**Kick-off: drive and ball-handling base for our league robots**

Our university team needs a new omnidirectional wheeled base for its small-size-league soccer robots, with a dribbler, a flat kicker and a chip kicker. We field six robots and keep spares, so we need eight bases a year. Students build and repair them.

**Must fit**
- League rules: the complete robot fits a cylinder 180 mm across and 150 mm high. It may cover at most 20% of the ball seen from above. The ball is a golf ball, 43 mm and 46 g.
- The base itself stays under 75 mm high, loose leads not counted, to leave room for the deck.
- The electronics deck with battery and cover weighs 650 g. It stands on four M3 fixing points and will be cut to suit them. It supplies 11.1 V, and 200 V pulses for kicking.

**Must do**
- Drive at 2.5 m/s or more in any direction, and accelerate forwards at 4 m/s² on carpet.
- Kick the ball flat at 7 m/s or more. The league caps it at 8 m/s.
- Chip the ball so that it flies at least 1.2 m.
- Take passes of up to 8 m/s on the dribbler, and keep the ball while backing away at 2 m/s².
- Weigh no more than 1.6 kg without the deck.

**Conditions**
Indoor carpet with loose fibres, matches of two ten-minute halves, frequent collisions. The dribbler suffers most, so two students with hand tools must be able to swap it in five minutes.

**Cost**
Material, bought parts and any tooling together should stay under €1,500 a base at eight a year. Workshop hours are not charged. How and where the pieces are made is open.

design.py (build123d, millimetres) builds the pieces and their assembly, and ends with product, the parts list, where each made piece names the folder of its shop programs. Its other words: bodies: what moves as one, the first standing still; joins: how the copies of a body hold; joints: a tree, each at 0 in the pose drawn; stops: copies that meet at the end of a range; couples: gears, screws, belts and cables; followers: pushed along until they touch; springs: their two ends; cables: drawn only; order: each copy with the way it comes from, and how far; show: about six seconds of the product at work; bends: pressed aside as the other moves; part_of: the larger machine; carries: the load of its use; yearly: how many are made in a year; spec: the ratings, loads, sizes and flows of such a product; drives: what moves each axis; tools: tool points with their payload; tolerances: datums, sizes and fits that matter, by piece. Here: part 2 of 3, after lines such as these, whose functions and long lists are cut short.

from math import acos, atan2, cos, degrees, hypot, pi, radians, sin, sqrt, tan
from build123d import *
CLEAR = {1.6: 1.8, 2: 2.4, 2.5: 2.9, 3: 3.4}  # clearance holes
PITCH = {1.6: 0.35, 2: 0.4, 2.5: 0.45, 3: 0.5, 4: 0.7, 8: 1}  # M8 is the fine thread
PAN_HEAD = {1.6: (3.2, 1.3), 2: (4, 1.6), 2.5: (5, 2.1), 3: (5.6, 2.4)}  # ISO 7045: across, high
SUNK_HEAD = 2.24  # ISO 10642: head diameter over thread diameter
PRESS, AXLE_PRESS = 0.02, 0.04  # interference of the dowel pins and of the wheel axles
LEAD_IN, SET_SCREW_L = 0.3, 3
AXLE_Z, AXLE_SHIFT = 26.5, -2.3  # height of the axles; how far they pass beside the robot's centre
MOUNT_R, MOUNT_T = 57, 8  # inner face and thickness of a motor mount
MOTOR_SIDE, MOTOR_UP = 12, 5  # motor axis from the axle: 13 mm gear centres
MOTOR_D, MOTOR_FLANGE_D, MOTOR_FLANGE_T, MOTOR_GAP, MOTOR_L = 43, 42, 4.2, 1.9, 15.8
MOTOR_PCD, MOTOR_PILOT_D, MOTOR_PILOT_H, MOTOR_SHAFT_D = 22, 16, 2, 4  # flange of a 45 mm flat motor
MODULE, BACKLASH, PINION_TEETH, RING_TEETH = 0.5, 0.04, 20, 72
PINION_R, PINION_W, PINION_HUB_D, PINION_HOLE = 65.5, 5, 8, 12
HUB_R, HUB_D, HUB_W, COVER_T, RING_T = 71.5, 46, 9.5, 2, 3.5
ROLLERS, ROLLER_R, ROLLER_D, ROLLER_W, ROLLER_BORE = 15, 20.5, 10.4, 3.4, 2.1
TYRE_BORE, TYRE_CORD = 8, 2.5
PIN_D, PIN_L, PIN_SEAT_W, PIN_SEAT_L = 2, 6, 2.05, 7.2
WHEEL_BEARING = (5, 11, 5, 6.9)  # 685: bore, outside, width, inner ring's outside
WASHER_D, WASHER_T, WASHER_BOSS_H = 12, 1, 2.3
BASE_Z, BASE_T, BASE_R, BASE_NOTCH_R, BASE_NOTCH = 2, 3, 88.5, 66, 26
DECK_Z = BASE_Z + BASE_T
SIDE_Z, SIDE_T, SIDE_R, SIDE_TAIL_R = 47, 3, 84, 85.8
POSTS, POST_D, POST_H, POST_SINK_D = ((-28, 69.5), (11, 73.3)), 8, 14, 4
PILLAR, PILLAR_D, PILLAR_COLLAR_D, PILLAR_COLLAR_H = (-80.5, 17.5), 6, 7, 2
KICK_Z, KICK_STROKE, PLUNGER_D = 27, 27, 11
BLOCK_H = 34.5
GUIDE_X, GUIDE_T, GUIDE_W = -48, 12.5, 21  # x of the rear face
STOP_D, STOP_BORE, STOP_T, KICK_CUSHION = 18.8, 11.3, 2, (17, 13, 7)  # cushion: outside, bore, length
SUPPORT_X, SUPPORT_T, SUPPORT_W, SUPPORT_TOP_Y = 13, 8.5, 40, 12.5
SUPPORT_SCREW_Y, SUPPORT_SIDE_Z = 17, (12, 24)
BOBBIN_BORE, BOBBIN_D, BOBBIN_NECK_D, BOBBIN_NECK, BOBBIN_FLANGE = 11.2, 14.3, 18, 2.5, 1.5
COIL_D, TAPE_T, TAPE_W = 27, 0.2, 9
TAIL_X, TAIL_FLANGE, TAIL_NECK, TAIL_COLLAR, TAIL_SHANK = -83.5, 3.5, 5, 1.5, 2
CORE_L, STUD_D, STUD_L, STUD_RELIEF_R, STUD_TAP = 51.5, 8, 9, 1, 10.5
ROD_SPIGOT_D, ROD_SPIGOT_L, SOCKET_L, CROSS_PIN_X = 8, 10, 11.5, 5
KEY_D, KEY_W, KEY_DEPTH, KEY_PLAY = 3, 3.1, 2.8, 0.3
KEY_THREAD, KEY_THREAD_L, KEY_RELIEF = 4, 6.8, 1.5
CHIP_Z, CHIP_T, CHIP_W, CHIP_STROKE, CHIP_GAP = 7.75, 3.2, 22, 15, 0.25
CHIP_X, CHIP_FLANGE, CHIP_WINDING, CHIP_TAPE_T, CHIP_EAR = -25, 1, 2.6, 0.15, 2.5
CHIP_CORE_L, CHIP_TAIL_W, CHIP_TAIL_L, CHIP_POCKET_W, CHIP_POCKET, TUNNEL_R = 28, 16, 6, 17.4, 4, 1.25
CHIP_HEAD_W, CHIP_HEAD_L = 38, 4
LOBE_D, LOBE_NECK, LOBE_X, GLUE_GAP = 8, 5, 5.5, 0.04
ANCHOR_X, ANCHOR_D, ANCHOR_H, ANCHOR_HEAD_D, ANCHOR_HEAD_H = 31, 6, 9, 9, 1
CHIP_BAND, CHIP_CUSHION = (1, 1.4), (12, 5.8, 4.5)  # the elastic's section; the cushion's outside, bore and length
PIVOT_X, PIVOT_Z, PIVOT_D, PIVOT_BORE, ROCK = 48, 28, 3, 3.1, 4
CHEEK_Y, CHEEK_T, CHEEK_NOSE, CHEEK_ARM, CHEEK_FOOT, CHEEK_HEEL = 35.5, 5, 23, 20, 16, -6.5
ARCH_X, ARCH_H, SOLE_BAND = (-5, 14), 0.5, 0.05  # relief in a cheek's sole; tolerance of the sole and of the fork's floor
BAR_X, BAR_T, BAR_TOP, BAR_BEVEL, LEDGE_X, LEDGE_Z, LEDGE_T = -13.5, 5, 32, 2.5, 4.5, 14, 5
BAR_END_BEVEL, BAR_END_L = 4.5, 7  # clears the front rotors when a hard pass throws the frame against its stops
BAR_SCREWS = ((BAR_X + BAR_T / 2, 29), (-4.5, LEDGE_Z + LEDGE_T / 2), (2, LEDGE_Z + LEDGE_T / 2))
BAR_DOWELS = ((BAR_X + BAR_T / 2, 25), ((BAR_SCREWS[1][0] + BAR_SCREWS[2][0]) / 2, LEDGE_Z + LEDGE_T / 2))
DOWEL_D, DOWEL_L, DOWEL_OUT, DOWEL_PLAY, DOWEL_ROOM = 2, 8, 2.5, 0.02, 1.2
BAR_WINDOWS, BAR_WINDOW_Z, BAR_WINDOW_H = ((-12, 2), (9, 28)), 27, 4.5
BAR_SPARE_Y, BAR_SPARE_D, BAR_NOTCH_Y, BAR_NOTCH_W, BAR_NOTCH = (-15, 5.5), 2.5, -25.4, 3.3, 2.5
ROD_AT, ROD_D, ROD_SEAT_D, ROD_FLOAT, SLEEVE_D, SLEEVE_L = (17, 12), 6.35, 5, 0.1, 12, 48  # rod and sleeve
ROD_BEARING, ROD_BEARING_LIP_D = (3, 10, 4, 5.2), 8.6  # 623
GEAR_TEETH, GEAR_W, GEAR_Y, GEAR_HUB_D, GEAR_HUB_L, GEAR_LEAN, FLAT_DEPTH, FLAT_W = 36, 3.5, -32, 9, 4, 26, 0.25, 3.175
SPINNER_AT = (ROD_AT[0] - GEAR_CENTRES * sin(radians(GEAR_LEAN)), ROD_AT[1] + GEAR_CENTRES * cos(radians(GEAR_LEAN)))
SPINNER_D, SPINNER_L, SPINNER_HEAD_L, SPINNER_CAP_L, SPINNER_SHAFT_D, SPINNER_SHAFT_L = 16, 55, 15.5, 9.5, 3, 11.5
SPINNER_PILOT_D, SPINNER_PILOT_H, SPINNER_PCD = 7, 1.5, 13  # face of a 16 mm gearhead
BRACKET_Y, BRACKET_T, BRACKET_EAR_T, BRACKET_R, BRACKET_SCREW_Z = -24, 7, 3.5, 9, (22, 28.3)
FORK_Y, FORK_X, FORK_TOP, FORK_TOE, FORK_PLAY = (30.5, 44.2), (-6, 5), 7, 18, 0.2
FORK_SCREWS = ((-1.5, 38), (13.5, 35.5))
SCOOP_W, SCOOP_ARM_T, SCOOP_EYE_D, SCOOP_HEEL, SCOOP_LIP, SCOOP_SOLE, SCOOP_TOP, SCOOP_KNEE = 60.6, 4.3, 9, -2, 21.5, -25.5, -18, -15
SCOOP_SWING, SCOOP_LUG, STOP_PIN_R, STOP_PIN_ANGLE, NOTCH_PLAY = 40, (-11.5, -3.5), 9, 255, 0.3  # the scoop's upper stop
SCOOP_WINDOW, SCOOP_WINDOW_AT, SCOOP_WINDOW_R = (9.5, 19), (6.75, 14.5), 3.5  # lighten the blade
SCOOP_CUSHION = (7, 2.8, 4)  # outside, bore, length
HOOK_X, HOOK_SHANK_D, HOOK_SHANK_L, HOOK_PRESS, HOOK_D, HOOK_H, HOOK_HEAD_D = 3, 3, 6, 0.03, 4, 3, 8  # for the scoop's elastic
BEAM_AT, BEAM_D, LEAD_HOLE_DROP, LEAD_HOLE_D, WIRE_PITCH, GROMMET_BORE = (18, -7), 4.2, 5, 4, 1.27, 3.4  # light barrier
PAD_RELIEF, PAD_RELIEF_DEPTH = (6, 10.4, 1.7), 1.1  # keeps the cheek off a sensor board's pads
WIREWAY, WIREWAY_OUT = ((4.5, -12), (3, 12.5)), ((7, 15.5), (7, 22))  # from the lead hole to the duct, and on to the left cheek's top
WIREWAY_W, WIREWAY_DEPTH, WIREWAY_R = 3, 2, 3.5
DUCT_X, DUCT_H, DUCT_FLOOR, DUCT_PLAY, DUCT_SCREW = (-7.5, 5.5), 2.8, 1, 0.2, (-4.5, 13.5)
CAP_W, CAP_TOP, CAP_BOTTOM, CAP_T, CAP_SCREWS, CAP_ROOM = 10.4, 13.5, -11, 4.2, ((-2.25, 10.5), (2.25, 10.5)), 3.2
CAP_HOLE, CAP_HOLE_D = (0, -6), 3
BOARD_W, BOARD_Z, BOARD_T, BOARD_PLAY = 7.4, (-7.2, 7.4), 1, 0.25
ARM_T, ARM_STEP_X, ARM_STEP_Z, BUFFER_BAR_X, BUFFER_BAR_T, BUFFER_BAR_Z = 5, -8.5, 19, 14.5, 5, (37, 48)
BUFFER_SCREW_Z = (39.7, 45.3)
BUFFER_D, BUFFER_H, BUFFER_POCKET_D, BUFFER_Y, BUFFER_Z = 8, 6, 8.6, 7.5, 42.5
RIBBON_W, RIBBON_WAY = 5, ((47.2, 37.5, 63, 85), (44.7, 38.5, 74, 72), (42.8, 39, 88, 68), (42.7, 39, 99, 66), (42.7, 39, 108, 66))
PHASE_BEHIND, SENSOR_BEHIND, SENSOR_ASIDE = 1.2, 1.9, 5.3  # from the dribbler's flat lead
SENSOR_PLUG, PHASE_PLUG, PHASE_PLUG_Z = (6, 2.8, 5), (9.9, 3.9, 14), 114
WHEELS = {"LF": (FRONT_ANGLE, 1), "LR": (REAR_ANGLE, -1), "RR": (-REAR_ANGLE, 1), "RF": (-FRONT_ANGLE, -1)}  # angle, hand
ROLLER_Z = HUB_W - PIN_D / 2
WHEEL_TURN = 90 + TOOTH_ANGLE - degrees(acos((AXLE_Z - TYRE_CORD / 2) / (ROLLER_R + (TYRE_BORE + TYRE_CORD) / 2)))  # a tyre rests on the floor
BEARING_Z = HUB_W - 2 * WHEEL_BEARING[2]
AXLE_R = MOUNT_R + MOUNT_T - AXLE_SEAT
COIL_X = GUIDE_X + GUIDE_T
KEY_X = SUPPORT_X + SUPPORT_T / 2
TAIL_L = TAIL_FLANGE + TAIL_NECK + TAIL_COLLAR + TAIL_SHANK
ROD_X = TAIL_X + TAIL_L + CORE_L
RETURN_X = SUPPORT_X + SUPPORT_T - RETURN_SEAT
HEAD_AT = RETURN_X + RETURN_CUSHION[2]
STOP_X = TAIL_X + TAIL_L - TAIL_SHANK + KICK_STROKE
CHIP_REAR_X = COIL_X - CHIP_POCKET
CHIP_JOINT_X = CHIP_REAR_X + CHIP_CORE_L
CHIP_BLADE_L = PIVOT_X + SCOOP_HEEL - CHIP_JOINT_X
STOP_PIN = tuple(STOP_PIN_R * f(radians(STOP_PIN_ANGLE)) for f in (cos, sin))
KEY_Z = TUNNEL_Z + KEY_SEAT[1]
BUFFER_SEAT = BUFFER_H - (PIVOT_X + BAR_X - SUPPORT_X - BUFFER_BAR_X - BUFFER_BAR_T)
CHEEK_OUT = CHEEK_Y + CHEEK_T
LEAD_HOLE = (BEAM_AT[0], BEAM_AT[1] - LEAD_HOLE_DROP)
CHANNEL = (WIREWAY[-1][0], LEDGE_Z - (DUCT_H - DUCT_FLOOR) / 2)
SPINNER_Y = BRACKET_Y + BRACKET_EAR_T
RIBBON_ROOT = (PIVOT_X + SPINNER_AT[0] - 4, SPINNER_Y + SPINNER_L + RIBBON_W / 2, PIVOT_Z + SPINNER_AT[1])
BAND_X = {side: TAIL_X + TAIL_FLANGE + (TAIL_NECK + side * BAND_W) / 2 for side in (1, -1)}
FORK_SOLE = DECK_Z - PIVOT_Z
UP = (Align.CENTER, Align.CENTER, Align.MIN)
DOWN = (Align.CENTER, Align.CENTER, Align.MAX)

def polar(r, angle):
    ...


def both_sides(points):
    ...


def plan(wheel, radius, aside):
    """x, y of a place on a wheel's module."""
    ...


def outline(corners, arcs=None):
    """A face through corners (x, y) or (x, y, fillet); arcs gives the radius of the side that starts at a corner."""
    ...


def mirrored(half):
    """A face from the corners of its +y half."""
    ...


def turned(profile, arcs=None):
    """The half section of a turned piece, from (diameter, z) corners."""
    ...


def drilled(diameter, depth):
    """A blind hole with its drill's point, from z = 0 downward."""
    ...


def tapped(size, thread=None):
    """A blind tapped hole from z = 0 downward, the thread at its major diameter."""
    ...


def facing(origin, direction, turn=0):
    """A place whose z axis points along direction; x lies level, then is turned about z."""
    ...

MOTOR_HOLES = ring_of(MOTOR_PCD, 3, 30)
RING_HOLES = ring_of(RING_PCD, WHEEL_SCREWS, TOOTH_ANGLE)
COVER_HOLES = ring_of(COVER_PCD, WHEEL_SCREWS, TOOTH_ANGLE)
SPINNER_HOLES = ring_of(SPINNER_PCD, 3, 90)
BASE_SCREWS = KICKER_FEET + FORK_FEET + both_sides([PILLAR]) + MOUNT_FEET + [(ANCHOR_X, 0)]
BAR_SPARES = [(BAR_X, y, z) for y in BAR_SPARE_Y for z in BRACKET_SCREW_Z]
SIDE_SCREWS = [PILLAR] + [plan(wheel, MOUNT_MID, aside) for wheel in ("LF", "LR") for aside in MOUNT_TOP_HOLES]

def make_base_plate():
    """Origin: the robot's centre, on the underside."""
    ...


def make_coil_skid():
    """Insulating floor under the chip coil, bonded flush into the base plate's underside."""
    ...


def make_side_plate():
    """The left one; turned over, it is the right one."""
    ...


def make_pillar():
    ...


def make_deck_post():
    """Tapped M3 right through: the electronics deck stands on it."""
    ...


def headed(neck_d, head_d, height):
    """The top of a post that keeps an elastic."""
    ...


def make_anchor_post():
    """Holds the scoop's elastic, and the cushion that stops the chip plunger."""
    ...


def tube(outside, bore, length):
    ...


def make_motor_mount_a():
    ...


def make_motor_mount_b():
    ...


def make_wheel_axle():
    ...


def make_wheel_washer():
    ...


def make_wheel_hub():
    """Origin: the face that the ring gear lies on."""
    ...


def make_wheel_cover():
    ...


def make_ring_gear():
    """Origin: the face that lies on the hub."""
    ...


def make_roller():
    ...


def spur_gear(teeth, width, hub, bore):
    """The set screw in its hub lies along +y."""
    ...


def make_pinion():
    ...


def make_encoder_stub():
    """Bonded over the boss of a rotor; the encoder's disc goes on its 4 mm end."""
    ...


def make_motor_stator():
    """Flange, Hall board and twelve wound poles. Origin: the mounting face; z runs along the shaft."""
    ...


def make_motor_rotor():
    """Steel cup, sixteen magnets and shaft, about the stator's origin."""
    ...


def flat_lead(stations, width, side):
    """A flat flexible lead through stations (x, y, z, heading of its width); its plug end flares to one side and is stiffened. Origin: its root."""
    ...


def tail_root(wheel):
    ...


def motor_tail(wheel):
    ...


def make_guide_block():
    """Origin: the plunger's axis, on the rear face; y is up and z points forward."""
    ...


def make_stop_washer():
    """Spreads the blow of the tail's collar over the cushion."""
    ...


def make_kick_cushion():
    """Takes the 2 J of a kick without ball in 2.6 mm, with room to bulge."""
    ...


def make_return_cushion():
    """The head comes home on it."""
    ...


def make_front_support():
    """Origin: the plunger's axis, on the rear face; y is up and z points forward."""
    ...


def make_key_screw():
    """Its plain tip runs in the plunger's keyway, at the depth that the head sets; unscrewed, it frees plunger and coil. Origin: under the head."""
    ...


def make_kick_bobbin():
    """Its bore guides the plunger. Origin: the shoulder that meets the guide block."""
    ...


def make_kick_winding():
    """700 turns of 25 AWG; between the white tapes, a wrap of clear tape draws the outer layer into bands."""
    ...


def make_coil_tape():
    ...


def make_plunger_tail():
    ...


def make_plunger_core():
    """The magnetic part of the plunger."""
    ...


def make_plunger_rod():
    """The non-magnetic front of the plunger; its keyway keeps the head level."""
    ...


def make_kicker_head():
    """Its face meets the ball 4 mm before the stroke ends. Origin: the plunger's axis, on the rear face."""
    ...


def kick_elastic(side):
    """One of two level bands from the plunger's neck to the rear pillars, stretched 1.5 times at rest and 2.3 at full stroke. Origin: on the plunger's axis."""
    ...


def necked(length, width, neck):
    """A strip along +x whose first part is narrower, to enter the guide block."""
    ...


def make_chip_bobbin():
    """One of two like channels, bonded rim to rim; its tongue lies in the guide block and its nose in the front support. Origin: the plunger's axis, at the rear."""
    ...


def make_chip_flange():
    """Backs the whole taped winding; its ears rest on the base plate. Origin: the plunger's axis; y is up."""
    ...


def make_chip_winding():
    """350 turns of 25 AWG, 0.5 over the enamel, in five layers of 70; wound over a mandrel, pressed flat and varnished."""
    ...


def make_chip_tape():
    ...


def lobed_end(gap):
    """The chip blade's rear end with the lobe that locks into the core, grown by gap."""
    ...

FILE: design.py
def make_chip_core():
    """The magnetic part of the chip plunger. Origin: the middle of the joint, on the underside."""
    shape, socket = Pos(-CHIP_CORE_L, 0) * necked(CHIP_CORE_L, CHIP_W, CHIP_TAIL_W), lobed_end(GLUE_GAP)
    with BuildPart() as core:
        with BuildSketch():
            add(shape)
            add(socket, mode=Mode.SUBTRACT)
        extrude(amount=CHIP_T)
    return core.part


def make_chip_blade():
    """The non-magnetic front of the chip plunger, with the bar that pushes the scoop; its slot ends the stroke."""
    neck, end = CHIP_BLADE_L - CHIP_HEAD_L, lobed_end(0)
    slot_end, slot_length = ANCHOR_X - CHIP_CUSHION[0] / 2 - CHIP_STROKE, CHIP_CUSHION[0] + CHIP_STROKE + 2 * CHIP_GAP
    shape = mirrored([(0, CHIP_W / 2), (neck, CHIP_W / 2, 3.5), (neck, CHIP_HEAD_W / 2, 1), (CHIP_BLADE_L, CHIP_HEAD_W / 2, 1)])
    with BuildPart() as blade:
        with BuildSketch():
            add(end)
            Rectangle(4 * CHIP_W, CHIP_W, mode=Mode.INTERSECT)
            add(shape)
            with Locations((slot_end + slot_length / 2 - CHIP_JOINT_X, 0)):
                SlotOverall(slot_length, CHIP_CUSHION[0] + 2 * CHIP_GAP, mode=Mode.SUBTRACT)
        extrude(amount=CHIP_T)
    return blade.part


def make_chip_cushion():
    return tube(*CHIP_CUSHION)


def make_chip_elastic():
    """Holds the scoop home with 20 N mm, and the scoop the plunger. Origin: the post's axis."""
    span = PIVOT_X + HOOK_X - ANCHOR_X
    lean = degrees(acos((ANCHOR_D - HOOK_D) / 2 / span))
    with BuildPart() as band:
        with BuildSketch():
            for grown, mode in ((CHIP_BAND[0], Mode.ADD), (0, Mode.SUBTRACT)):
                post, pin = ANCHOR_D / 2 + grown, HOOK_D / 2 + grown
                (ax, ay), (bx, by) = polar(post, lean), polar(pin, lean)
                add(outline([(ax, -ay), (span + bx, -by), (span + pin, 0), (span + bx, by), (ax, ay), (-post, 0)], {1: -pin, 2: -pin, 4: -post, 5: -post}), mode=mode)
        extrude(amount=CHIP_BAND[1])
    return band.part


def notch_way():
    """The way of the stop pin's cushion through an arm, as the scoop swings."""
    sweep = SCOOP_SWING - degrees(NOTCH_PLAY / STOP_PIN_R)
    return Edge.make_three_point_arc(*[polar(STOP_PIN_R, STOP_PIN_ANGLE - k * sweep) for k in (0, 0.5, 1)])


def make_chip_scoop():
    """A 45 degree blade on two arms, clear of the ball while the dribbler rocks; the lug behind each eye is its upper stop. Origin: the middle of its pivot axis."""
    land = 0.5
    blade = [(SCOOP_HEEL, SCOOP_SOLE), (SCOOP_LIP, SCOOP_SOLE), (SCOOP_LIP, SCOOP_SOLE + land), (SCOOP_LIP + SCOOP_SOLE + land - SCOOP_KNEE, SCOOP_KNEE)]

    def tangent(x, z, way):
        return polar(SCOOP_EYE_D / 2, degrees(atan2(z, x) + way * acos(SCOOP_EYE_D / 2 / hypot(x, z))))

    arm, notch = outline([*blade[:-1], (*blade[-1], 12), tangent(*blade[-1], 1), tangent(SCOOP_LUG[0], 0, -1), (SCOOP_LUG[0], 0, 2), SCOOP_LUG,
                          (SCOOP_HEEL, STOP_PIN[1])]), notch_way()
    with BuildPart() as scoop:
        with BuildSketch(Plane.XZ):
            add(arm)
            Circle(SCOOP_EYE_D / 2)
            Circle(PIVOT_BORE / 2, mode=Mode.SUBTRACT)
            SlotArc(notch, SCOOP_CUSHION[0] + 2 * NOTCH_PLAY, mode=Mode.SUBTRACT)
        extrude(amount=SCOOP_W / 2, both=True)
        with Locations((0, 0, SCOOP_TOP)):
            Box(2 * SCOOP_LIP, SCOOP_W - 2 * SCOOP_ARM_T, 2 * SCOOP_LIP, align=UP, mode=Mode.SUBTRACT)
        with BuildSketch():
            with Locations(*both_sides([SCOOP_WINDOW_AT])):
                RectangleRounded(*SCOOP_WINDOW, SCOOP_WINDOW_R)
            with Locations((HOOK_X, 0)):
                Circle(HOOK_SHANK_D / 2)
        extrude(amount=SCOOP_SOLE, mode=Mode.SUBTRACT)
    return scoop.part


def hook_profile():
    shank_d = HOOK_SHANK_D + HOOK_PRESS
    return [(shank_d - 2 * LEAD_IN, -HOOK_SHANK_L), (shank_d, LEAD_IN - HOOK_SHANK_L), (shank_d, 0), (HOOK_D, 0), *headed(HOOK_D, HOOK_HEAD_D, HOOK_H)]


def make_scoop_hook():
    section = turned([(0, -HOOK_SHANK_L), *hook_profile(), (0, HOOK_H)])
    with BuildPart() as hook:
        revolve(section, Axis.Z)
    return hook.part


def make_scoop_cushion():
    return tube(*SCOOP_CUSHION)


# ================================================================ dribbler; origins lie on the pivot axis, in the robot's middle plane
def across(y):
    """The x-z plane at y; an extrusion from it runs toward -y."""
    return Plane.XZ.offset(-y)


def pivot_fork(side):
    shape = outline([(FORK_X[0], FORK_SOLE), (FORK_TOE, FORK_SOLE), (FORK_TOE, -CHEEK_FOOT), (FORK_X[1], -CHEEK_FOOT, 3.3), (FORK_X[1], FORK_TOP, 3), (FORK_X[0], FORK_TOP, 3)])
    with BuildPart() as fork:
        with BuildSketch(across(side * sum(FORK_Y) / 2)):
            add(shape)
            with Locations((0, 0), STOP_PIN):
                Circle((PIVOT_D - PRESS) / 2, mode=Mode.SUBTRACT)
        extrude(amount=(FORK_Y[1] - FORK_Y[0]) / 2, both=True)
        with Locations((0, side * (CHEEK_Y + CHEEK_T / 2), -CHEEK_FOOT)):
            Box(2 * FORK_TOE, CHEEK_T + 2 * FORK_PLAY, 2 * CHEEK_FOOT, align=UP, mode=Mode.SUBTRACT)
        with Locations((FORK_X[1], side * FORK_Y[1], FORK_SOLE)):  # room for the sensor cap
            Box(FORK_TOE, 2 * (FORK_Y[1] - CHEEK_OUT + FORK_PLAY), CHEEK_FOOT, align=(Align.MIN, Align.CENTER, Align.MIN), mode=Mode.SUBTRACT)
        with Locations(*[(x, side * y, FORK_SOLE) for x, y in FORK_SCREWS]):
            Cylinder(3 / 2, -CHEEK_FOOT - FORK_SOLE, align=UP, mode=Mode.SUBTRACT)
    return fork.part


def make_left_fork():
    return pivot_fork(1)


def make_right_fork():
    return pivot_fork(-1)


def wireway(side):
    """The middle line of the groove that takes a sensor board's wires up a cheek, behind the fork's lug."""
    with BuildLine() as way:
        FilletPolyline(LEAD_HOLE, *WIREWAY, *(WIREWAY_OUT if side > 0 else ()), radius=WIREWAY_R)
    return way.wire()


def cheek(side):
    """Its toe stands on the fork, its heel is raised by the rocking angle, and the arch between them swings clear under the pivot."""
    knee = -CHEEK_FOOT * tan(radians(ROCK / 2))
    heel = [(x, -CHEEK_FOOT + (knee - x) * tan(radians(ROCK))) for x in (CHEEK_HEEL, ARCH_X[0])]
    shape = outline([(BAR_X, BAR_TOP), (BAR_X, 21.5, 3), (CHEEK_HEEL, 11.5, 5), *heel, (0, ARCH_H - CHEEK_FOOT), (ARCH_X[1], -CHEEK_FOOT),
                     (CHEEK_NOSE, -CHEEK_FOOT, 3), (CHEEK_NOSE, CHEEK_ARM, 4), (BAR_X + BAR_T + 1.5, CHEEK_ARM, 10), (BAR_X + BAR_T, BAR_TOP)])
    groove, dowel_hole = wireway(side), drilled(DOWEL_D + DOWEL_PLAY, DOWEL_OUT + DOWEL_ROOM)
    with BuildPart() as plate:
        with BuildSketch(across(side * (CHEEK_Y + CHEEK_T / 2))):
            add(shape)
            for diameter, places in cheek_holes():
                with Locations(*places):
                    Circle(diameter / 2, mode=Mode.SUBTRACT)
        extrude(amount=CHEEK_T / 2, both=True)
        with Locations(facing((ROD_AT[0], side * CHEEK_Y, ROD_AT[1]), (0, -side, 0))):
            CounterBoreHole(ROD_BEARING_LIP_D / 2, ROD_BEARING[1] / 2, ROD_BEARING[2])
            CounterSinkHole(ROD_BEARING[1] / 2, ROD_BEARING[1] / 2 + LEAD_IN, 1, counter_sink_angle=90)
        with Locations(*[facing((x, side * CHEEK_Y, z), (0, -side, 0)) for x, z in BAR_DOWELS]):
            add(dowel_hole, mode=Mode.SUBTRACT)
        with BuildSketch(across(side * CHEEK_Y)):
            SlotArc(groove, WIREWAY_W)
        extrude(amount=-side * WIREWAY_DEPTH, mode=Mode.SUBTRACT)
        with BuildSketch(across(side * CHEEK_OUT)):
            with Locations((BEAM_AT[0], BEAM_AT[1] - LEAD_HOLE_DROP / 2)):
                RectangleRounded(*PAD_RELIEF)
        extrude(amount=side * PAD_RELIEF_DEPTH, mode=Mode.SUBTRACT)
    return plate.part


def cheek_holes():
    x, z = BEAM_AT
    return [(PIVOT_BORE, [(0, 0)]), (CLEAR[2.5], BAR_SCREWS), (BEAM_D, [BEAM_AT]), (LEAD_HOLE_D, [LEAD_HOLE]), (2, [(x + a, z + b) for a, b in CAP_SCREWS])]


def make_left_cheek():
    return cheek(1)


def make_right_cheek():
    return cheek(-1)


def end_bevel():
    """The corner that is cut from each end of the cross bar, at its lower rear edge."""
    return [(BAR_X, LEDGE_Z), (BAR_X + BAR_END_BEVEL, LEDGE_Z), (BAR_X, LEDGE_Z + BAR_END_BEVEL)]


def make_cross_bar():
    front, ledge = BAR_X + BAR_T, LEDGE_Z + LEDGE_T
    shape, hole = outline([(BAR_X, LEDGE_Z + BAR_BEVEL), (BAR_X + BAR_BEVEL, LEDGE_Z), (LEDGE_X, LEDGE_Z), (LEDGE_X, ledge), (front, ledge), (front, BAR_TOP),
                           (BAR_X, BAR_TOP)]), tapped(2.5)
    dowel_hole = drilled(DOWEL_D + DOWEL_PLAY, DOWEL_L - DOWEL_OUT + DOWEL_ROOM / 2)
    corner = outline(end_bevel())
    with BuildPart() as bar:
        extrude(Plane.XZ * shape, CHEEK_Y, both=True)
        with BuildSketch(across(CHEEK_Y), across(BAR_END_L - CHEEK_Y)):
            add(corner)
        extrude(amount=BAR_END_L, mode=Mode.SUBTRACT)
        with BuildSketch(Plane.YZ.offset(BAR_X)):
            for start, end in BAR_WINDOWS:
                with Locations(((start + end) / 2, BAR_WINDOW_Z)):
                    RectangleRounded(end - start, BAR_WINDOW_H, 1.7)
        extrude(amount=BAR_T, mode=Mode.SUBTRACT)
        with Locations(*[facing((BAR_X, BRACKET_Y + BRACKET_T / 2, z), (-1, 0, 0)) for z in BRACKET_SCREW_Z]):
            CounterSinkHole(CLEAR[2.5] / 2, 2.5 * SUNK_HEAD / 2, BAR_T, counter_sink_angle=90)
        with Locations(*[facing((x, side * CHEEK_Y, z), (0, side, 0)) for x, z in BAR_SCREWS for side in (1, -1)]):
            add(hole, mode=Mode.SUBTRACT)
        with Locations(*[facing((x, side * CHEEK_Y, z), (0, side, 0)) for x, z in BAR_DOWELS for side in (1, -1)]):
            add(dowel_hole, mode=Mode.SUBTRACT)
        with Locations(*[facing(at, (-1, 0, 0)) for at in BAR_SPARES]):
            Hole(BAR_SPARE_D / 2, BAR_T)
        with BuildSketch(Plane.YZ.offset(BAR_X)):
            with Locations((BAR_NOTCH_Y, BAR_TOP)):
                SlotOverall(2 * BAR_NOTCH, BAR_NOTCH_W, rotation=90)
        extrude(amount=BAR_NOTCH, mode=Mode.SUBTRACT)
        with BuildSketch(Plane.XY.offset(LEDGE_Z)):
            with Locations(*both_sides([DUCT_SCREW])):
                Circle(2 / 2)
        extrude(amount=LEDGE_T, mode=Mode.SUBTRACT)
    return bar.part


def make_wire_duct():
    """Shuts the light barrier's wires in under the cross bar's ledge, away from gear and kicker."""
    length = 2 * (CHEEK_Y - DUCT_PLAY)
    with BuildPart() as duct:
        with Locations((sum(DUCT_X) / 2, 0, LEDGE_Z)):
            Box(DUCT_X[1] - DUCT_X[0], length, DUCT_H, align=DOWN)
        with Locations((CHANNEL[0], 0, LEDGE_Z)):
            Box(WIREWAY_W, length, DUCT_H - DUCT_FLOOR, align=DOWN, mode=Mode.SUBTRACT)
        with Locations(*[(x, y, LEDGE_Z) for x, y in both_sides([DUCT_SCREW])]):
            Hole(CLEAR[2] / 2)
    return duct.part


def make_motor_bracket():
    back, seat, (x, z) = BAR_X + BAR_T, LEDGE_Z + LEDGE_T, SPINNER_AT
    crest = polar(BRACKET_R, 115)
    shape, hole = outline([(back, seat), (x, seat), (x, z), (x + crest[0], z + crest[1]), (back, BAR_TOP - 1)]), tapped(2.5)
    with BuildPart() as bracket:
        with BuildSketch(across(BRACKET_Y)):
            add(shape)
            with Locations((x, seat + BRACKET_R)):
                Circle(BRACKET_R)
            with Locations(SPINNER_AT):
                Circle(BRACKET_R)
                Circle(SPINNER_PILOT_D / 2, mode=Mode.SUBTRACT)
                with Locations(*SPINNER_HOLES):
                    Circle(CLEAR[1.6] / 2, mode=Mode.SUBTRACT)
        extrude(amount=-BRACKET_T)
        with Locations((x - SPINNER_D / 2 - 0.3, BRACKET_Y + BRACKET_EAR_T, z)):
            Box(2 * SPINNER_D, BRACKET_T, 2 * SPINNER_D, align=(Align.MIN, Align.MIN, Align.CENTER), mode=Mode.SUBTRACT)
        with Locations(*[facing((back, BRACKET_Y + BRACKET_T / 2, z), (-1, 0, 0)) for z in BRACKET_SCREW_Z]):
            add(hole, mode=Mode.SUBTRACT)
    return bracket.part


def make_motor_gear():
    return spur_gear(GEAR_TEETH, GEAR_W, GEAR_HUB_D, SPINNER_SHAFT_D)


def make_rod_gear():
    return spur_gear(GEAR_TEETH, GEAR_W, GEAR_HUB_D, ROD_SEAT_D)


def dribbler_profile():
    journal, end, seat, c = ROD_BEARING[0], CHEEK_Y + ROD_BEARING[2], ROD_SEAT_D - 0.02, LEAD_IN
    step, shoulder = GEAR_Y + GEAR_W + GEAR_HUB_L, CHEEK_Y - ROD_FLOAT
    return [(journal - 2 * c, -end), (journal, c - end), (journal, -shoulder), (seat, -shoulder), (seat, step), (ROD_D, step), (ROD_D, shoulder - 2), (seat, shoulder - 1),
            (seat, shoulder), (journal, shoulder), (journal, end - c), (journal - 2 * c, end)]


def make_dribbler_rod():
    """Along z, which is the robot's y."""
    profile = dribbler_profile()
    section = turned([(0, profile[0][1]), *profile, (0, profile[-1][1])])
    with BuildPart() as rod:
        revolve(section, Axis.Z)
        with Locations((0, ROD_SEAT_D / 2 - FLAT_DEPTH, GEAR_Y + GEAR_W + GEAR_HUB_L / 2)):
            Box(ROD_D, ROD_D, FLAT_W, align=(Align.CENTER, Align.MIN, Align.CENTER), mode=Mode.SUBTRACT)
    return rod.part


def make_dribbler_sleeve():
    with BuildPart() as sleeve:
        Cylinder(SLEEVE_D / 2, SLEEVE_L)
        Hole((ROD_D + GLUE_GAP) / 2)
    return sleeve.part


def make_dribbler_motor():
    """Motor and gearhead. Origin: the gearhead's face; the body lies along +z."""
    def seam(z):
        return [(SPINNER_D, z - 0.3), (SPINNER_D - 0.6, z), (SPINNER_D, z + 0.3)]

    bore = SPINNER_SHAFT_D + 0.04
    section = turned([(0, 8), (bore, 8), (bore, -SPINNER_PILOT_H), (SPINNER_PILOT_D - 0.02, -SPINNER_PILOT_H), (SPINNER_PILOT_D - 0.02, 0), (SPINNER_D, 0), *seam(2), *seam(4.5),
                      *seam(SPINNER_HEAD_L), *seam(SPINNER_L - SPINNER_CAP_L), (SPINNER_D, SPINNER_L - 0.5), (SPINNER_D - 1, SPINNER_L), (0, SPINNER_L)])
    with BuildPart() as motor:
        revolve(section, Axis.Z)
        with Locations(*SPINNER_HOLES):
            Cylinder(1.6 / 2, 4.2, align=UP, mode=Mode.SUBTRACT)
    return motor.part


def make_dribbler_shaft():
    """The gearhead's output, with a flat toward +y."""
    with BuildPart() as shaft:
        with Locations((0, 0, 8)):
            Cylinder(SPINNER_SHAFT_D / 2 - 0.005, SPINNER_SHAFT_L + 8, align=DOWN)
        with Locations((0, SPINNER_SHAFT_D / 2 - FLAT_DEPTH, -3)):
            Box(SPINNER_SHAFT_D, SPINNER_SHAFT_D, SPINNER_SHAFT_L, align=(Align.CENTER, Align.MIN, Align.MAX), mode=Mode.SUBTRACT)
    return shaft.part


def make_dribbler_lead():
    x, y, z = RIBBON_ROOT
    return flat_lead([(x, y, z, 90), (x - 3.5, y, z + 3.5, 90), *RIBBON_WAY], RIBBON_W, 1)


def make_sensor_cap():
    """Origin: the light beam, on the face that lies on the cheek; y is up."""
    shape = outline([(-CAP_W / 2, CAP_BOTTOM, 5), (CAP_W / 2, CAP_BOTTOM, 5), (CAP_W / 2, CAP_TOP, 1.5), (-CAP_W / 2, CAP_TOP, 1.5)])
    middle, length = sum(BOARD_Z) / 2, BOARD_Z[1] - BOARD_Z[0]
    with BuildPart() as cap:
        extrude(shape, CAP_T)
        with Locations((0, middle, 0)):
            Box(BOARD_W + 2 * BOARD_PLAY, length + 2 * BOARD_PLAY, BOARD_T, align=UP, mode=Mode.SUBTRACT)
            Box(BOARD_W - 1, length - 1, CAP_ROOM, align=UP, mode=Mode.SUBTRACT)
        with Locations(*CAP_SCREWS):
            Hole(CLEAR[2] / 2)
        with Locations(CAP_HOLE):
            Hole(CAP_HOLE_D / 2)
    return cap.part


def make_grommet():
    return tube(LEAD_HOLE_D, GROMMET_BORE, CHEEK_T - WIREWAY_DEPTH)


def keyed_plug(width, depth, length):
    """A plug's housing with its key rib. Origin: where the wires enter."""
    with BuildPart() as plug:
        Box(width, depth, length, align=UP)
        with Locations((0, depth / 2, 0)):
            Box(1, 0.8, length, align=UP)
    return plug.part


def sensor_board():
    """Origin: the light beam; the top side faces the cheek."""
    with BuildPart() as board:
        with Locations((0, sum(BOARD_Z) / 2, 0)):
            Box(BOARD_W, BOARD_Z[1] - BOARD_Z[0], BOARD_T, align=UP)
    return board.part


def make_emitter_board():
    return sensor_board()


def make_receiver_board():
    return sensor_board()


# ================================================================ buffer bar; origin: the front support's rear face, on the base plate
def make_buffer_arm():
    """Lies flat: y is up."""
    back, front, top = BUFFER_BAR_X, BUFFER_BAR_X + BUFFER_BAR_T, BUFFER_BAR_Z[1]
    shape = outline([(ARM_STEP_X, 0), (SUPPORT_T, 0), (SUPPORT_T, 24, 4), (front, BUFFER_BAR_Z[0] - 2, 3), (front, top), (back, top), (back, BLOCK_H, 4), (0, BLOCK_H),
                     (0, ARM_STEP_Z, 4), (ARM_STEP_X, ARM_STEP_Z)])
    with BuildPart() as arm:
        extrude(shape, ARM_T)
        with Locations(*[(SUPPORT_T / 2, z) for z in SUPPORT_SIDE_Z]):
            Hole(CLEAR[3] / 2)
        with Locations(*[(back + BUFFER_BAR_T / 2, z) for z in BUFFER_SCREW_Z]):
            Hole(CLEAR[2.5] / 2)
    return arm.part


def make_buffer_bar():
    hole = tapped(2.5)
    with BuildPart() as bar:
        with Locations((BUFFER_BAR_X, 0, BUFFER_BAR_Z[0])):
            Box(BUFFER_BAR_T, SUPPORT_W, BUFFER_BAR_Z[1] - BUFFER_BAR_Z[0], align=(Align.MIN, Align.CENTER, Align.MIN))
        with Locations(*[facing((BUFFER_BAR_X + BUFFER_BAR_T, side * BUFFER_Y, BUFFER_Z), (1, 0, 0)) for side in (1, -1)]):
            Cylinder(BUFFER_POCKET_D / 2, BUFFER_SEAT, align=DOWN, mode=Mode.SUBTRACT)
        with Locations(*[facing((BUFFER_BAR_X + BUFFER_BAR_T / 2, side * SUPPORT_W / 2, z), (0, side, 0)) for z in BUFFER_SCREW_Z for side in (1, -1)]):
            add(hole, mode=Mode.SUBTRACT)
    return bar.part


# ================================================================ standard parts
def shank(size, length):
    return [(0, -length), (0.76 * size, -length), (size, 0.12 * size - length)]


def pan_screw(size, length):
    """ISO 7045."""
    across_head, high = PAN_HEAD[size]
    section = Plane.XZ * outline([*[(d / 2, z) for d, z in shank(size, length)], (size / 2, 0), (across_head / 2, 0), (across_head / 2, high, 0.55 * high), (0, high)])
    with BuildPart() as screw:
        revolve(section, Axis.Z)
        with BuildSketch(Plane.XZ, Plane.YZ):
            Polygon((-0.53 * size, high), (-0.15 * size, 0.3 * high), (0.15 * size, 0.3 * high), (0.53 * size, high), align=None)
        extrude(amount=0.11 * size, both=True, mode=Mode.SUBTRACT)
    return screw.part


def socket_screw(section, top, key, depth):
    section = turned(section)
    with BuildPart() as screw:
        revolve(section, Axis.Z)
        with BuildSketch(Plane.XY.offset(top)):
            RegularPolygon(key / 2, 6, major_radius=False)
        extrude(amount=-depth, mode=Mode.SUBTRACT)
    return screw.part


def sunk_screw(size, length):
    """ISO 10642."""
    head = SUNK_HEAD * size
    return socket_screw([*shank(size, length), (size, (size - head) / 2), (head, 0), (0, 0)], 0, {2: 1.3, 2.5: 1.5, 3: 2}[size], 0.4 * size)


def button_screw(length):
    """ISO 7380 M3."""
    return socket_screw([*shank(3, length), (3, 0), (5.7, 0), (5.7, 0.25), (5.2, 0.66), (4, 1.25), (2.6, 1.65), (0, 1.65)], 1.65, 2, 1.1)


def set_screw(length):
    """ISO 4026 M2."""
    return socket_screw([*shank(2, length), (2, 0), (0, 0)], 0, 0.9, 1.1)


def dowel(diameter, length):
    """ISO 2338."""
    with BuildPart() as pin:
        Cylinder(diameter / 2, length, align=UP)
        chamfer(pin.edges().filter_by(GeomType.CIRCLE), diameter / 10)
    return pin.part


def inner_ring(bore, outside, width, ring):
    return tube(ring, bore, width)


def outer_ring(bore, outside, width, ring):
    """With its balls and shields."""
    race = outside - (ring - bore) + 0.2
    section = turned([(race, 0), (outside, 0), (outside, width), (race, width), (race, width - 0.3), (ring + 0.1, width - 0.3), (ring + 0.1, 0.3), (race, 0.3)])
    with BuildPart() as part:
        revolve(section, Axis.Z)
    return part.part


def make_tyre():  # drawn unstretched
    with BuildPart() as tyre:
        Torus((TYRE_BORE + TYRE_CORD) / 2, TYRE_CORD / 2)
    return tyre.part


def make_buffer():
    with BuildPart() as buffer:
        Cone(0.84 * BUFFER_D / 2, BUFFER_D / 2, BUFFER_H, align=DOWN)
    return buffer.part


# ================================================================ places
def outward(wheel):
    return (*polar(1, WHEELS[wheel][0]), 0)


def on_axle(wheel, radius, turn=0):
    return facing((*plan(wheel, radius, 0), AXLE_Z), outward(wheel), turn)


def on_motor(wheel, radius, turn=0):
    return facing((*plan(wheel, radius, MOTOR_SIDE), AXLE_Z + MOTOR_UP), outward(wheel), turn)


def pinion_turn(wheel):
    mesh = degrees(atan2(MOTOR_UP, WHEELS[wheel][1] * MOTOR_SIDE))
    return mesh + (WHEEL_TURN - mesh) * RING_TEETH / PINION_TEETH


def on_kicker(x, z=KICK_Z):
    return facing((x, 0, z), (1, 0, 0))


def on_dribbler(at, y, way=1, turn=0):
    return facing((PIVOT_X + at[0], y, PIVOT_Z + at[1]), (0, way, 0), turn)


def in_hub(width, bore):
    """Where a gear's set screw sits."""
    return facing((0, bore / 2 - FLAT_DEPTH + SET_SCREW_L, width + GEAR_HUB_L / 2), (0, 1, 0))


def behind_ribbon(behind, aside=0):
    """A way that follows the dribbler's flat lead."""
    return [tuple((Pos(x, y, z) * Rot(0, 0, heading) * Pos(aside, behind)).position) for x, y, z, heading in RIBBON_WAY]


FLIP = Rot(180, 0, 0)
PINIONS = [on_motor(wheel, PINION_R + PINION_W, pinion_turn(wheel)) * FLIP for wheel in WHEELS]
SIDES = (1, -1)
HUBS = [on_axle(wheel, HUB_R, WHEEL_TURN) for wheel in WHEELS]
ROLLER_PLACES = [hub * Rot(0, 0, 360 / ROLLERS * k) * Pos(ROLLER_R, 0, ROLLER_Z) * Rot(-90, 0, 0) for hub in HUBS for k in range(ROLLERS)]
WHEEL_BEARINGS = [hub * Pos(0, 0, BEARING_Z + k * WHEEL_BEARING[2]) for hub in HUBS for k in (0, 1)]
ROD_BEARINGS = [on_dribbler(ROD_AT, side * CHEEK_Y, side) for side in SIDES]
PIVOT = Pos(PIVOT_X, 0, PIVOT_Z)
MOTOR_GEAR_TURN, ROD_GEAR_TURN = -90 - GEAR_LEAN, -90 - GEAR_LEAN + 180 / GEAR_TEETH
CHIP_JOINT = Pos(CHIP_JOINT_X, 0, CHIP_Z - CHIP_T / 2)
CHIP_BAND_Z = PIVOT_Z + SCOOP_TOP + (HOOK_H - ANCHOR_HEAD_H) / 2
PLUG_TURN = Rot(0, 0, RIBBON_WAY[-1][3])

if __name__ == "__main__":
    hub, cover, ring_gear, roller, tyre = make_wheel_hub(), make_wheel_cover(), make_ring_gear(), make_roller(), make_tyre()
    stator, rotor, pinion, stub, axle, washer = make_motor_stator(), make_motor_rotor(), make_pinion(), make_encoder_stub(), make_wheel_axle(), make_wheel_washer()
    mount_a, mount_b, side_plate, pillar, post = make_motor_mount_a(), make_motor_mount_b(), make_side_plate(), make_pillar(), make_deck_post()
    tape, arm, buffer, cap, grommet = make_coil_tape(), make_buffer_arm(), make_buffer(), make_sensor_cap(), make_grommet()
    channel, flange, scoop_cushion, stop_pin, cheek_dowel = make_chip_bobbin(), make_chip_flange(), make_scoop_cushion(), dowel(PIVOT_D, 8), dowel(DOWEL_D, DOWEL_L)
    wheel_inner, wheel_outer, rod_inner, rod_outer = inner_ring(*WHEEL_BEARING), outer_ring(*WHEEL_BEARING), inner_ring(*ROD_BEARING), outer_ring(*ROD_BEARING)
    pin, pivot_pin, grub, button, pan_m2_short = dowel(PIN_D, PIN_L), dowel(PIVOT_D, 18), set_screw(SET_SCREW_L), button_screw(8), pan_screw(2, 6)
    pan_m16, pan_m2, pan_m25, pan_m3, pan_m3_long = pan_screw(1.6, 6), pan_screw(2, 8), pan_screw(2.5, 10), pan_screw(3, 8), pan_screw(3, 10)
    sunk_m2, sunk_m25, sunk_m3, sunk_m3_long = sunk_screw(2, 6), sunk_screw(2.5, 10), sunk_screw(3, 8), sunk_screw(3, 12)

    assembly = Compound(children=[
        Pos(0, 0, BASE_Z) * make_base_plate(),  # Base plate-1
        Pos(0, 0, BASE_Z) * make_coil_skid(),  # Coil skid-1
        *[facing((x, y, BASE_Z), (0, 0, -1)) * sunk_m3 for x, y in BASE_SCREWS],  # Base screw
        Pos(0, 0, SIDE_Z) * side_plate,  # Side plate-1
        Pos(0, 0, SIDE_Z + SIDE_T) * FLIP * side_plate,  # Side plate-2
        *[Pos(x, y, SIDE_Z + SIDE_T) * Rot(0, 0, x) * pan_m3 for x, y in both_sides(SIDE_SCREWS)],  # Plate screw
        *[Pos(x, y, DECK_Z) * pillar for x, y in both_sides([PILLAR])],  # Pillar
        *[Pos(x, y, SIDE_Z + SIDE_T) * post for x, y in both_sides(POSTS)],  # Deck post
        *[Pos(x, y, SIDE_Z) * FLIP * pan_m3 for x, y in both_sides(POSTS)],  # Post screw
        Pos(ANCHOR_X, 0, DECK_Z) * make_anchor_post(),  # Anchor post-1
        *[on_axle(wheel, MOUNT_R) * mount_a for wheel in ("LF", "RR")],  # Motor mount A
        *[on_axle(wheel, MOUNT_R) * mount_b for wheel in ("LR", "RF")],  # Motor mount B
        *[on_axle(wheel, AXLE_R) * axle for wheel in WHEELS],  # Wheel axle
        *[on_axle(wheel, MOUNT_R) * FLIP * sunk_m3 for wheel in WHEELS],  # Axle screw
        *[on_motor(wheel, MOUNT_R) * stator for wheel in WHEELS],  # Motor stator
        *[on_motor(wheel, MOUNT_R, pinion_turn(wheel)) * rotor for wheel in WHEELS],  # Motor rotor
        *[on_motor(wheel, MOUNT_R + MOUNT_T) * Pos(x, y) * sunk_m3_long for wheel in WHEELS for x, y in MOTOR_HOLES],  # Motor screw
        *[place * pinion for place in PINIONS],  # Pinion
        *[place * in_hub(PINION_W, MOTOR_SHAFT_D) * grub for place in PINIONS],  # Pinion screw
        *[on_motor(wheel, MOUNT_R - MOTOR_L) * FLIP * stub for wheel in WHEELS],  # Encoder stub
        Pos(tail_root("LF")) * motor_tail("LF"),  # Motor tail LF-1
        Pos(tail_root("LR")) * motor_tail("LR"),  # Motor tail LR-1
        Pos(tail_root("RR")) * motor_tail("RR"),  # Motor tail RR-1
        Pos(tail_root("RF")) * motor_tail("RF"),  # Motor tail RF-1
        *[place * hub for place in HUBS],  # Wheel hub
        *[place * Pos(0, 0, HUB_W) * cover for place in HUBS],  # Wheel cover
        *[place * Pos(x, y, HUB_W + COVER_T) * sunk_m2 for place in HUBS for x, y in COVER_HOLES],  # Cover screw
        *[place * ring_gear for place in HUBS],  # Ring gear
        *[place * Pos(x, y, -RING_T) * FLIP * pan_m2 for place in HUBS for x, y in RING_HOLES],  # Ring screw
        *[place * wheel_inner for place in WHEEL_BEARINGS],  # Wheel bearing inner
        *[place * wheel_outer for place in WHEEL_BEARINGS],  # Wheel bearing outer
        *[place * Pos(0, 0, HUB_W) * washer for place in HUBS],  # Wheel washer
        *[place * Pos(0, 0, HUB_W + WASHER_BOSS_H + WASHER_T) * button for place in HUBS],  # Wheel screw
        *[place * roller for place in ROLLER_PLACES],  # Roller
        *[place * tyre for place in ROLLER_PLACES],  # Tyre
        *[place * Pos(0, 0, -PIN_L / 2) * pin for place in ROLLER_PLACES],  # Roller pin
        on_kicker(GUIDE_X) * make_guide_block(),  # Guide block-1
        on_kicker(STOP_X) * make_stop_washer(),  # Stop washer-1
        on_kicker(STOP_X + STOP_T) * make_kick_cushion(),  # Kick cushion-1
        on_kicker(SUPPORT_X) * make_front_support(),  # Front support-1
        on_kicker(RETURN_X) * make_return_cushion(),  # Return cushion-1
        on_kicker(COIL_X) * make_kick_bobbin(),  # Kick bobbin-1
        on_kicker(COIL_X + BOBBIN_NECK + BOBBIN_FLANGE) * make_kick_winding(),  # Kick winding-1
        *[on_kicker(x) * tape for x in (COIL_X + BOBBIN_NECK, SUPPORT_X - BOBBIN_NECK - TAPE_W)],  # Coil tape
        on_kicker(TAIL_X + TAIL_L) * FLIP * make_plunger_tail(),  # Plunger tail-1
        on_kicker(TAIL_X + TAIL_L) * make_plunger_core(),  # Plunger core-1
        on_kicker(ROD_X) * make_plunger_rod(),  # Plunger rod-1
        Pos(KEY_X, 0, KEY_Z) * FLIP * make_key_screw(),  # Key screw-1
        Pos(HEAD_AT, 0, KICK_Z) * make_kicker_head(),  # Kicker head-1
        facing((HEAD_AT + CROSS_PIN_X, -7, KICK_Z), (0, 1, 0)) * dowel(KEY_D, 14),  # Cross pin-1
        Pos(BAND_X[1], 0, KICK_Z) * kick_elastic(1),  # Kick elastic-1
        Pos(BAND_X[-1], 0, KICK_Z) * kick_elastic(-1),  # Second kick elastic-1
        *[Pos(CHIP_REAR_X, 0, CHIP_Z) * Rot(turn, 0, 0) * channel for turn in (0, 180)],  # Chip bobbin
        *[on_kicker(x, CHIP_Z) * flange for x in (CHIP_X, SUPPORT_X - CHIP_FLANGE)],  # Chip flange
        on_kicker(CHIP_X + CHIP_FLANGE, CHIP_Z) * make_chip_winding(),  # Chip winding-1
        on_kicker(CHIP_X + CHIP_FLANGE, CHIP_Z) * make_chip_tape(),  # Chip tape-1
        CHIP_JOINT * make_chip_core(),  # Chip core-1
        CHIP_JOINT * make_chip_blade(),  # Chip blade-1
        Pos(ANCHOR_X, 0, DECK_Z) * make_chip_cushion(),  # Chip cushion-1
        Pos(ANCHOR_X, 0, CHIP_BAND_Z - CHIP_BAND[1] / 2) * make_chip_elastic(),  # Chip elastic-1
        PIVOT * make_chip_scoop(),  # Chip scoop-1
        PIVOT * Pos(HOOK_X, 0, SCOOP_TOP) * make_scoop_hook(),  # Scoop hook-1
        PIVOT * make_left_fork(),  # Left fork-1
        PIVOT * make_right_fork(),  # Right fork-1
        *[on_dribbler((0, 0), side * FORK_Y[1], -side) * pivot_pin for side in SIDES],  # Pivot pin
        *[on_dribbler(STOP_PIN, side * (FORK_Y[0] - SCOOP_CUSHION[2]), side) * stop_pin for side in SIDES],  # Stop pin
        *[on_dribbler(STOP_PIN, side * FORK_Y[0], -side) * scoop_cushion for side in SIDES],  # Scoop cushion
        PIVOT * make_left_cheek(),  # Left cheek-1
        PIVOT * make_right_cheek(),  # Right cheek-1
        PIVOT * make_cross_bar(),  # Cross bar-1
        *[on_dribbler(at, side * CHEEK_OUT, side) * pan_m25 for side in SIDES for at in BAR_SCREWS],  # Cheek screw
        *[on_dribbler(at, side * (CHEEK_Y + DOWEL_OUT), -side) * cheek_dowel for side in SIDES for at in BAR_DOWELS],  # Cheek dowel
        PIVOT * make_wire_duct(),  # Wire duct-1
        *[PIVOT * Pos(x, y, LEDGE_Z - DUCT_H) * FLIP * pan_m2_short for x, y in both_sides([DUCT_SCREW])],  # Duct screw
        PIVOT * make_motor_bracket(),  # Motor bracket-1
        *[PIVOT * facing((BAR_X, BRACKET_Y + BRACKET_T / 2, z), (-1, 0, 0)) * sunk_m25 for z in BRACKET_SCREW_Z],  # Bracket screw
        on_dribbler(SPINNER_AT, SPINNER_Y) * make_dribbler_motor(),  # Dribbler motor-1
        on_dribbler(SPINNER_AT, SPINNER_Y, 1, MOTOR_GEAR_TURN) * make_dribbler_shaft(),  # Dribbler shaft-1
        *[on_dribbler(SPINNER_AT, BRACKET_Y, -1) * Pos(x, y) * pan_m16 for x, y in SPINNER_HOLES],  # Gearhead screw
        Pos(RIBBON_ROOT) * make_dribbler_lead(),  # Dribbler lead-1
        on_dribbler(SPINNER_AT, GEAR_Y, 1, MOTOR_GEAR_TURN) * make_motor_gear(),  # Motor gear-1
        on_dribbler(ROD_AT, GEAR_Y, 1, ROD_GEAR_TURN) * make_rod_gear(),  # Rod gear-1
        *[on_dribbler(at, GEAR_Y, 1, turn) * in_hub(GEAR_W, bore) * grub
          for at, turn, bore in ((SPINNER_AT, MOTOR_GEAR_TURN, SPINNER_SHAFT_D), (ROD_AT, ROD_GEAR_TURN, ROD_SEAT_D))],  # Set screw
        on_dribbler(ROD_AT, 0, 1, ROD_GEAR_TURN) * make_dribbler_rod(),  # Dribbler rod-1
        on_dribbler(ROD_AT, 0) * make_dribbler_sleeve(),  # Dribbler sleeve-1
        *[place * rod_inner for place in ROD_BEARINGS],  # Rod bearing inner
        *[place * rod_outer for place in ROD_BEARINGS],  # Rod bearing outer
        on_dribbler(BEAM_AT, CHEEK_OUT + BOARD_T, -1) * make_emitter_board(),  # Emitter board-1
        on_dribbler(BEAM_AT, -CHEEK_OUT - BOARD_T, 1) * make_receiver_board(),  # Receiver board-1
        Pos(behind_ribbon(SENSOR_BEHIND, SENSOR_ASIDE)[-1]) * PLUG_TURN * keyed_plug(*SENSOR_PLUG),  # Sensor plug-1
        Pos(*behind_ribbon(PHASE_BEHIND)[-1][:2], PHASE_PLUG_Z) * PLUG_TURN * keyed_plug(*PHASE_PLUG),  # Phase plug-1
        *[on_dribbler(LEAD_HOLE, side * CHEEK_OUT, -side) * grommet for side in SIDES],  # Grommet
        *[on_dribbler(BEAM_AT, side * CHEEK_OUT, side) * cap for side in SIDES],  # Sensor cap
        *[on_dribbler(BEAM_AT, side * CHEEK_OUT, side) * Pos(x, y, CAP_T) * pan_m2 for side in SIDES for x, y in CAP_SCREWS],  # Cap screw
        *[Plane.XZ.location * Pos(SUPPORT_X, DECK_Z, -side * (SUPPORT_W + ARM_T) / 2 - ARM_T / 2) * arm for side in SIDES],  # Buffer arm
        *[facing((KEY_X, side * (SUPPORT_W / 2 + ARM_T), DECK_Z + z), (0, side, 0)) * pan_m3_long for side in SIDES for z in SUPPORT_SIDE_Z],  # Arm screw
        Pos(SUPPORT_X, 0, DECK_Z) * make_buffer_bar(),  # Buffer bar-1
        *[facing((SUPPORT_X + BUFFER_BAR_X + BUFFER_BAR_T / 2, side * (SUPPORT_W / 2 + ARM_T), DECK_Z + z), (0, side, 0)) * pan_m25 for side in SIDES for z in BUFFER_SCREW_Z],  # Bar screw
        *[facing((PIVOT_X + BAR_X - BUFFER_H, side * BUFFER_Y, DECK_Z + BUFFER_Z), (-1, 0, 0)) * buffer for side in SIDES],  # Buffer
    ])


# ================================================================ product
def copies(piece, numbers):
    return [f"{piece}-{n}" for n in numbers]


def share(piece, k, each):
    """The copies of a piece that belong to the k-th wheel or side."""
    return copies(piece, range(each * (k - 1) + 1, each * k + 1))


def made(name, material, finish, **more):
    return {name: {"folder": name.lower().replace(" ", "_"), "material": material, "finish": finish, **more}}


def thread(male, size, start, end):
    return {"male": male, "d": size, "pitch": PITCH[size], "from": list(start), "to": list(end)}


def put(what, way=None, travel=30, **more):
    return {"put": [what] if isinstance(what, str) else what, **({"from": list(way), "travel": travel} if way else {}), **more}


def against(way):
    return [-v for v in way]


ALLOY, STEEL, BRASS = "aluminium 7075-T6", "free-cutting steel 11SMnPb30", "brass C360"
WHEEL_MOTOR = "flat brushless motor 45 mm, 12 V 30 W, 55 mN m, with Hall sensors"
DRIBBLER_MOTOR = "brushless motor 16 mm, 12 V 15 W, with Hall sensors and planetary gearhead 4.4:1"
STUD = [thread(True, STUD_D, (0, 0, -2 * STUD_RELIEF_R), (0, 0, -STUD_L))]
X, Y, Z = (1, 0, 0), (0, 1, 0), (0, 0, 1)
MOUNTS = {"LF": "Motor mount A-1", "LR": "Motor mount B-1", "RR": "Motor mount A-2", "RF": "Motor mount B-2"}

pieces = {
    **{name: entry for piece in ("Base plate", "Side plate", "Pillar", "Deck post", "Motor mount A", "Motor mount B", "Wheel hub", "Wheel cover", "Wheel washer",
                                 "Guide block", "Kicker head", "Chip blade", "Chip scoop", "Left fork", "Right fork", "Left cheek", "Right cheek",
                                 "Cross bar", "Motor bracket", "Buffer arm", "Buffer bar") for name, entry in made(piece, ALLOY, "aluminium").items()},
    **made("Roller", "aluminium 6061-T6", "anodised aluminium"),  # hard anodised: its flanks carry the traction against the hub's slot
    **made("Wheel axle", STEEL, "steel"), **made("Pinion", STEEL, "steel"), **made("Encoder stub", STEEL, "steel"), **made("Chip core", "mild steel S235", "steel"),
    **made("Anchor post", STEEL, "steel"), **made("Stop washer", STEEL, "steel"), **made("Scoop hook", STEEL, "steel"),
    **made("Front support", ALLOY, "aluminium", threads=[thread(False, KEY_THREAD, (0, KEY_Z - KICK_Z, SUPPORT_T / 2), (0, -BOBBIN_D / 2, SUPPORT_T / 2))]),
    **made("Key screw", STEEL, "steel", threads=[thread(True, KEY_THREAD, (0, 0, -KEY_RELIEF), (0, 0, -KEY_THREAD_L))]),
    **{name: entry for piece in ("Kick cushion", "Return cushion", "Chip cushion", "Scoop cushion") for name, entry in made(piece, "TPU", "black rubber").items()},
    **made("Ring gear", BRASS, "brass"), **made("Motor gear", BRASS, "brass"), **made("Rod gear", BRASS, "brass"),
    **made("Plunger tail", ALLOY, "aluminium", threads=STUD), **made("Plunger rod", ALLOY, "aluminium", threads=STUD),
    **made("Plunger core", STEEL, "steel", threads=[thread(False, STUD_D, (0, 0, 0), (0, 0, STUD_TAP)), thread(False, STUD_D, (0, 0, CORE_L), (0, 0, CORE_L - STUD_TAP))]),
    **{name: entry for piece in ("Kick bobbin", "Chip bobbin", "Chip flange") for name, entry in made(piece, "phenolic laminate", "#8a8478 plastic").items()},
    **made("Coil skid", "PC", "black plastic"), **made("Sensor cap", "PA12", "dark grey plastic"), **made("Wire duct", "PA12", "dark grey plastic"),
    **made("Dribbler rod", "steel 42CrMo4+QT", "steel"),  # bought hardened and tempered: a hard pass would bend annealed stainless
    **made("Dribbler sleeve", "silicone", "grey rubber"),
    **made("Emitter board", "FR4", "green plastic"), **made("Receiver board", "FR4", "green plastic"),
    "Motor stator": {"bought": WHEEL_MOTOR, "finish": "aluminium", "material": "steel", "grams": 42, "threads": [thread(False, 3, (x, y, 0), (x, y, -MOTOR_FLANGE_T)) for x, y in MOTOR_HOLES]},
    "Motor rotor": {"bought": WHEEL_MOTOR, "finish": "stainless steel", "material": "steel", "grams": 32},
    **{f"Motor tail {wheel}": {"bought": "flat flexible motor lead, 11 ways at 1 mm, with stiffened plug end", "finish": "#b8701e plastic", "material": "PET", "grams": 0.5, "flexible": True}
       for wheel in WHEELS},
    "Dribbler motor": {"bought": DRIBBLER_MOTOR, "finish": "black paint", "material": "steel", "grams": 43, "threads": [thread(False, 1.6, (x, y, 0), (x, y, 4.2)) for x, y in SPINNER_HOLES]},
    "Dribbler shaft": {"bought": DRIBBLER_MOTOR, "finish": "steel", "material": "steel", "grams": 1},
    "Dribbler lead": {"bought": "flat flexible lead for the Hall sensors, 5 ways at 1 mm, with stiffened plug end", "finish": "#b8701e plastic", "material": "PET", "grams": 0.2, "flexible": True},
    "Kick winding": {"bought": "solenoid winding, enamelled copper wire 25 AWG, 700 turns, 200 V pulse", "finish": "copper", "material": "copper", "grams": 66},
    "Chip winding": {"bought": "solenoid winding, enamelled copper wire 25 AWG, 350 turns, 200 V pulse", "finish": "#3a2018 paint", "material": "copper", "grams": 34},
    "Sensor plug": {"bought": "keyed plug JST SH, 5 ways", "finish": "white plastic", "material": "PA6", "grams": 0.1},
    "Phase plug": {"bought": "keyed plug Micro-Fit 3.0, 3 ways, 5 A", "finish": "black plastic", "material": "PA6", "grams": 0.6},
    "Grommet": {"bought": "silicone sleeving 4 x 0.3, as a wire grommet", "finish": "black rubber", "material": "silicone", "grams": 0.02},
    "Coil tape": {"bought": "glass cloth insulating tape, 9 mm", "finish": "white fabric", "material": "fabric", "grams": 0.3, "flexible": True},
    "Chip tape": {"bought": "polyester insulating tape, class B, three turns", "finish": "dark grey plastic", "material": "PET", "grams": 0.5, "flexible": True},
    **{name: {"bought": "elastic band 22 x 2.4 x 1.2", "finish": "#7a2f3a rubber", "material": "rubber NR", "grams": 0.15} for name in ("Kick elastic", "Second kick elastic")},
    "Chip elastic": {"bought": "elastic band 20 x 1.4 x 1", "finish": "#7a2f3a rubber", "material": "rubber NR", "grams": 0.1},
    "Tyre": {"bought": f"ORING {TYRE_BORE}x{TYRE_CORD}"}, "Buffer": {"bought": f"FOOT {BUFFER_D}x{BUFFER_H}"},
    **{name: {"bought": size} for size, names in {
        "BEARING 685": ("Wheel bearing inner", "Wheel bearing outer"), "BEARING 623": ("Rod bearing inner", "Rod bearing outer"),
        "ISO10642 M3x8": ("Base screw", "Axle screw"), "ISO10642 M3x12": ("Motor screw",), "ISO10642 M2x6": ("Cover screw",), "ISO10642 M2.5x10": ("Bracket screw",),
        "ISO7045 M3x8": ("Plate screw", "Post screw"), "ISO7045 M3x10": ("Arm screw",), "ISO7045 M2.5x10": ("Cheek screw", "Bar screw"), "ISO7045 M2x8": ("Ring screw", "Cap screw"),
        "ISO7045 M1.6x6": ("Gearhead screw",), "ISO7380 M3x8": ("Wheel screw",), "ISO4026 M2x3": ("Set screw", "Pinion screw"), "ISO2338 2x6": ("Roller pin",),
        "ISO7045 M2x6": ("Duct screw",), "ISO2338 2x8": ("Cheek dowel",), "ISO2338 3x8": ("Stop pin",), "ISO2338 3x14": ("Cross pin",), "ISO2338 3x18": ("Pivot pin",)}.items() for name in names},
}

bodies = {
    "frame": ["Base plate-1"],
    "kicker": ["Plunger tail-1", "Plunger core-1", "Plunger rod-1", "Kicker head-1", "Cross pin-1"],
    "chip plunger": ["Chip core-1", "Chip blade-1"],
    "scoop": ["Chip scoop-1", "Scoop hook-1"],
    "dribbler frame": ["Left cheek-1", "Right cheek-1", "Cross bar-1", "Motor bracket-1", "Dribbler motor-1", "Dribbler lead-1", "Emitter board-1", "Receiver board-1", "Sensor plug-1",
                       *share("Cheek screw", 1, 6), *share("Bracket screw", 1, 2), *share("Gearhead screw", 1, 3), *share("Rod bearing outer", 1, 2),
                       *share("Grommet", 1, 2), *share("Sensor cap", 1, 2), *share("Cap screw", 1, 4), *share("Cheek dowel", 1, 4), "Wire duct-1", *share("Duct screw", 1, 2), "Phase plug-1"],
    "dribbler rod": ["Dribbler rod-1", "Dribbler sleeve-1", "Rod gear-1", "Set screw-2", *share("Rod bearing inner", 1, 2)],
    "dribbler output": ["Dribbler shaft-1", "Motor gear-1", "Set screw-1"],
}
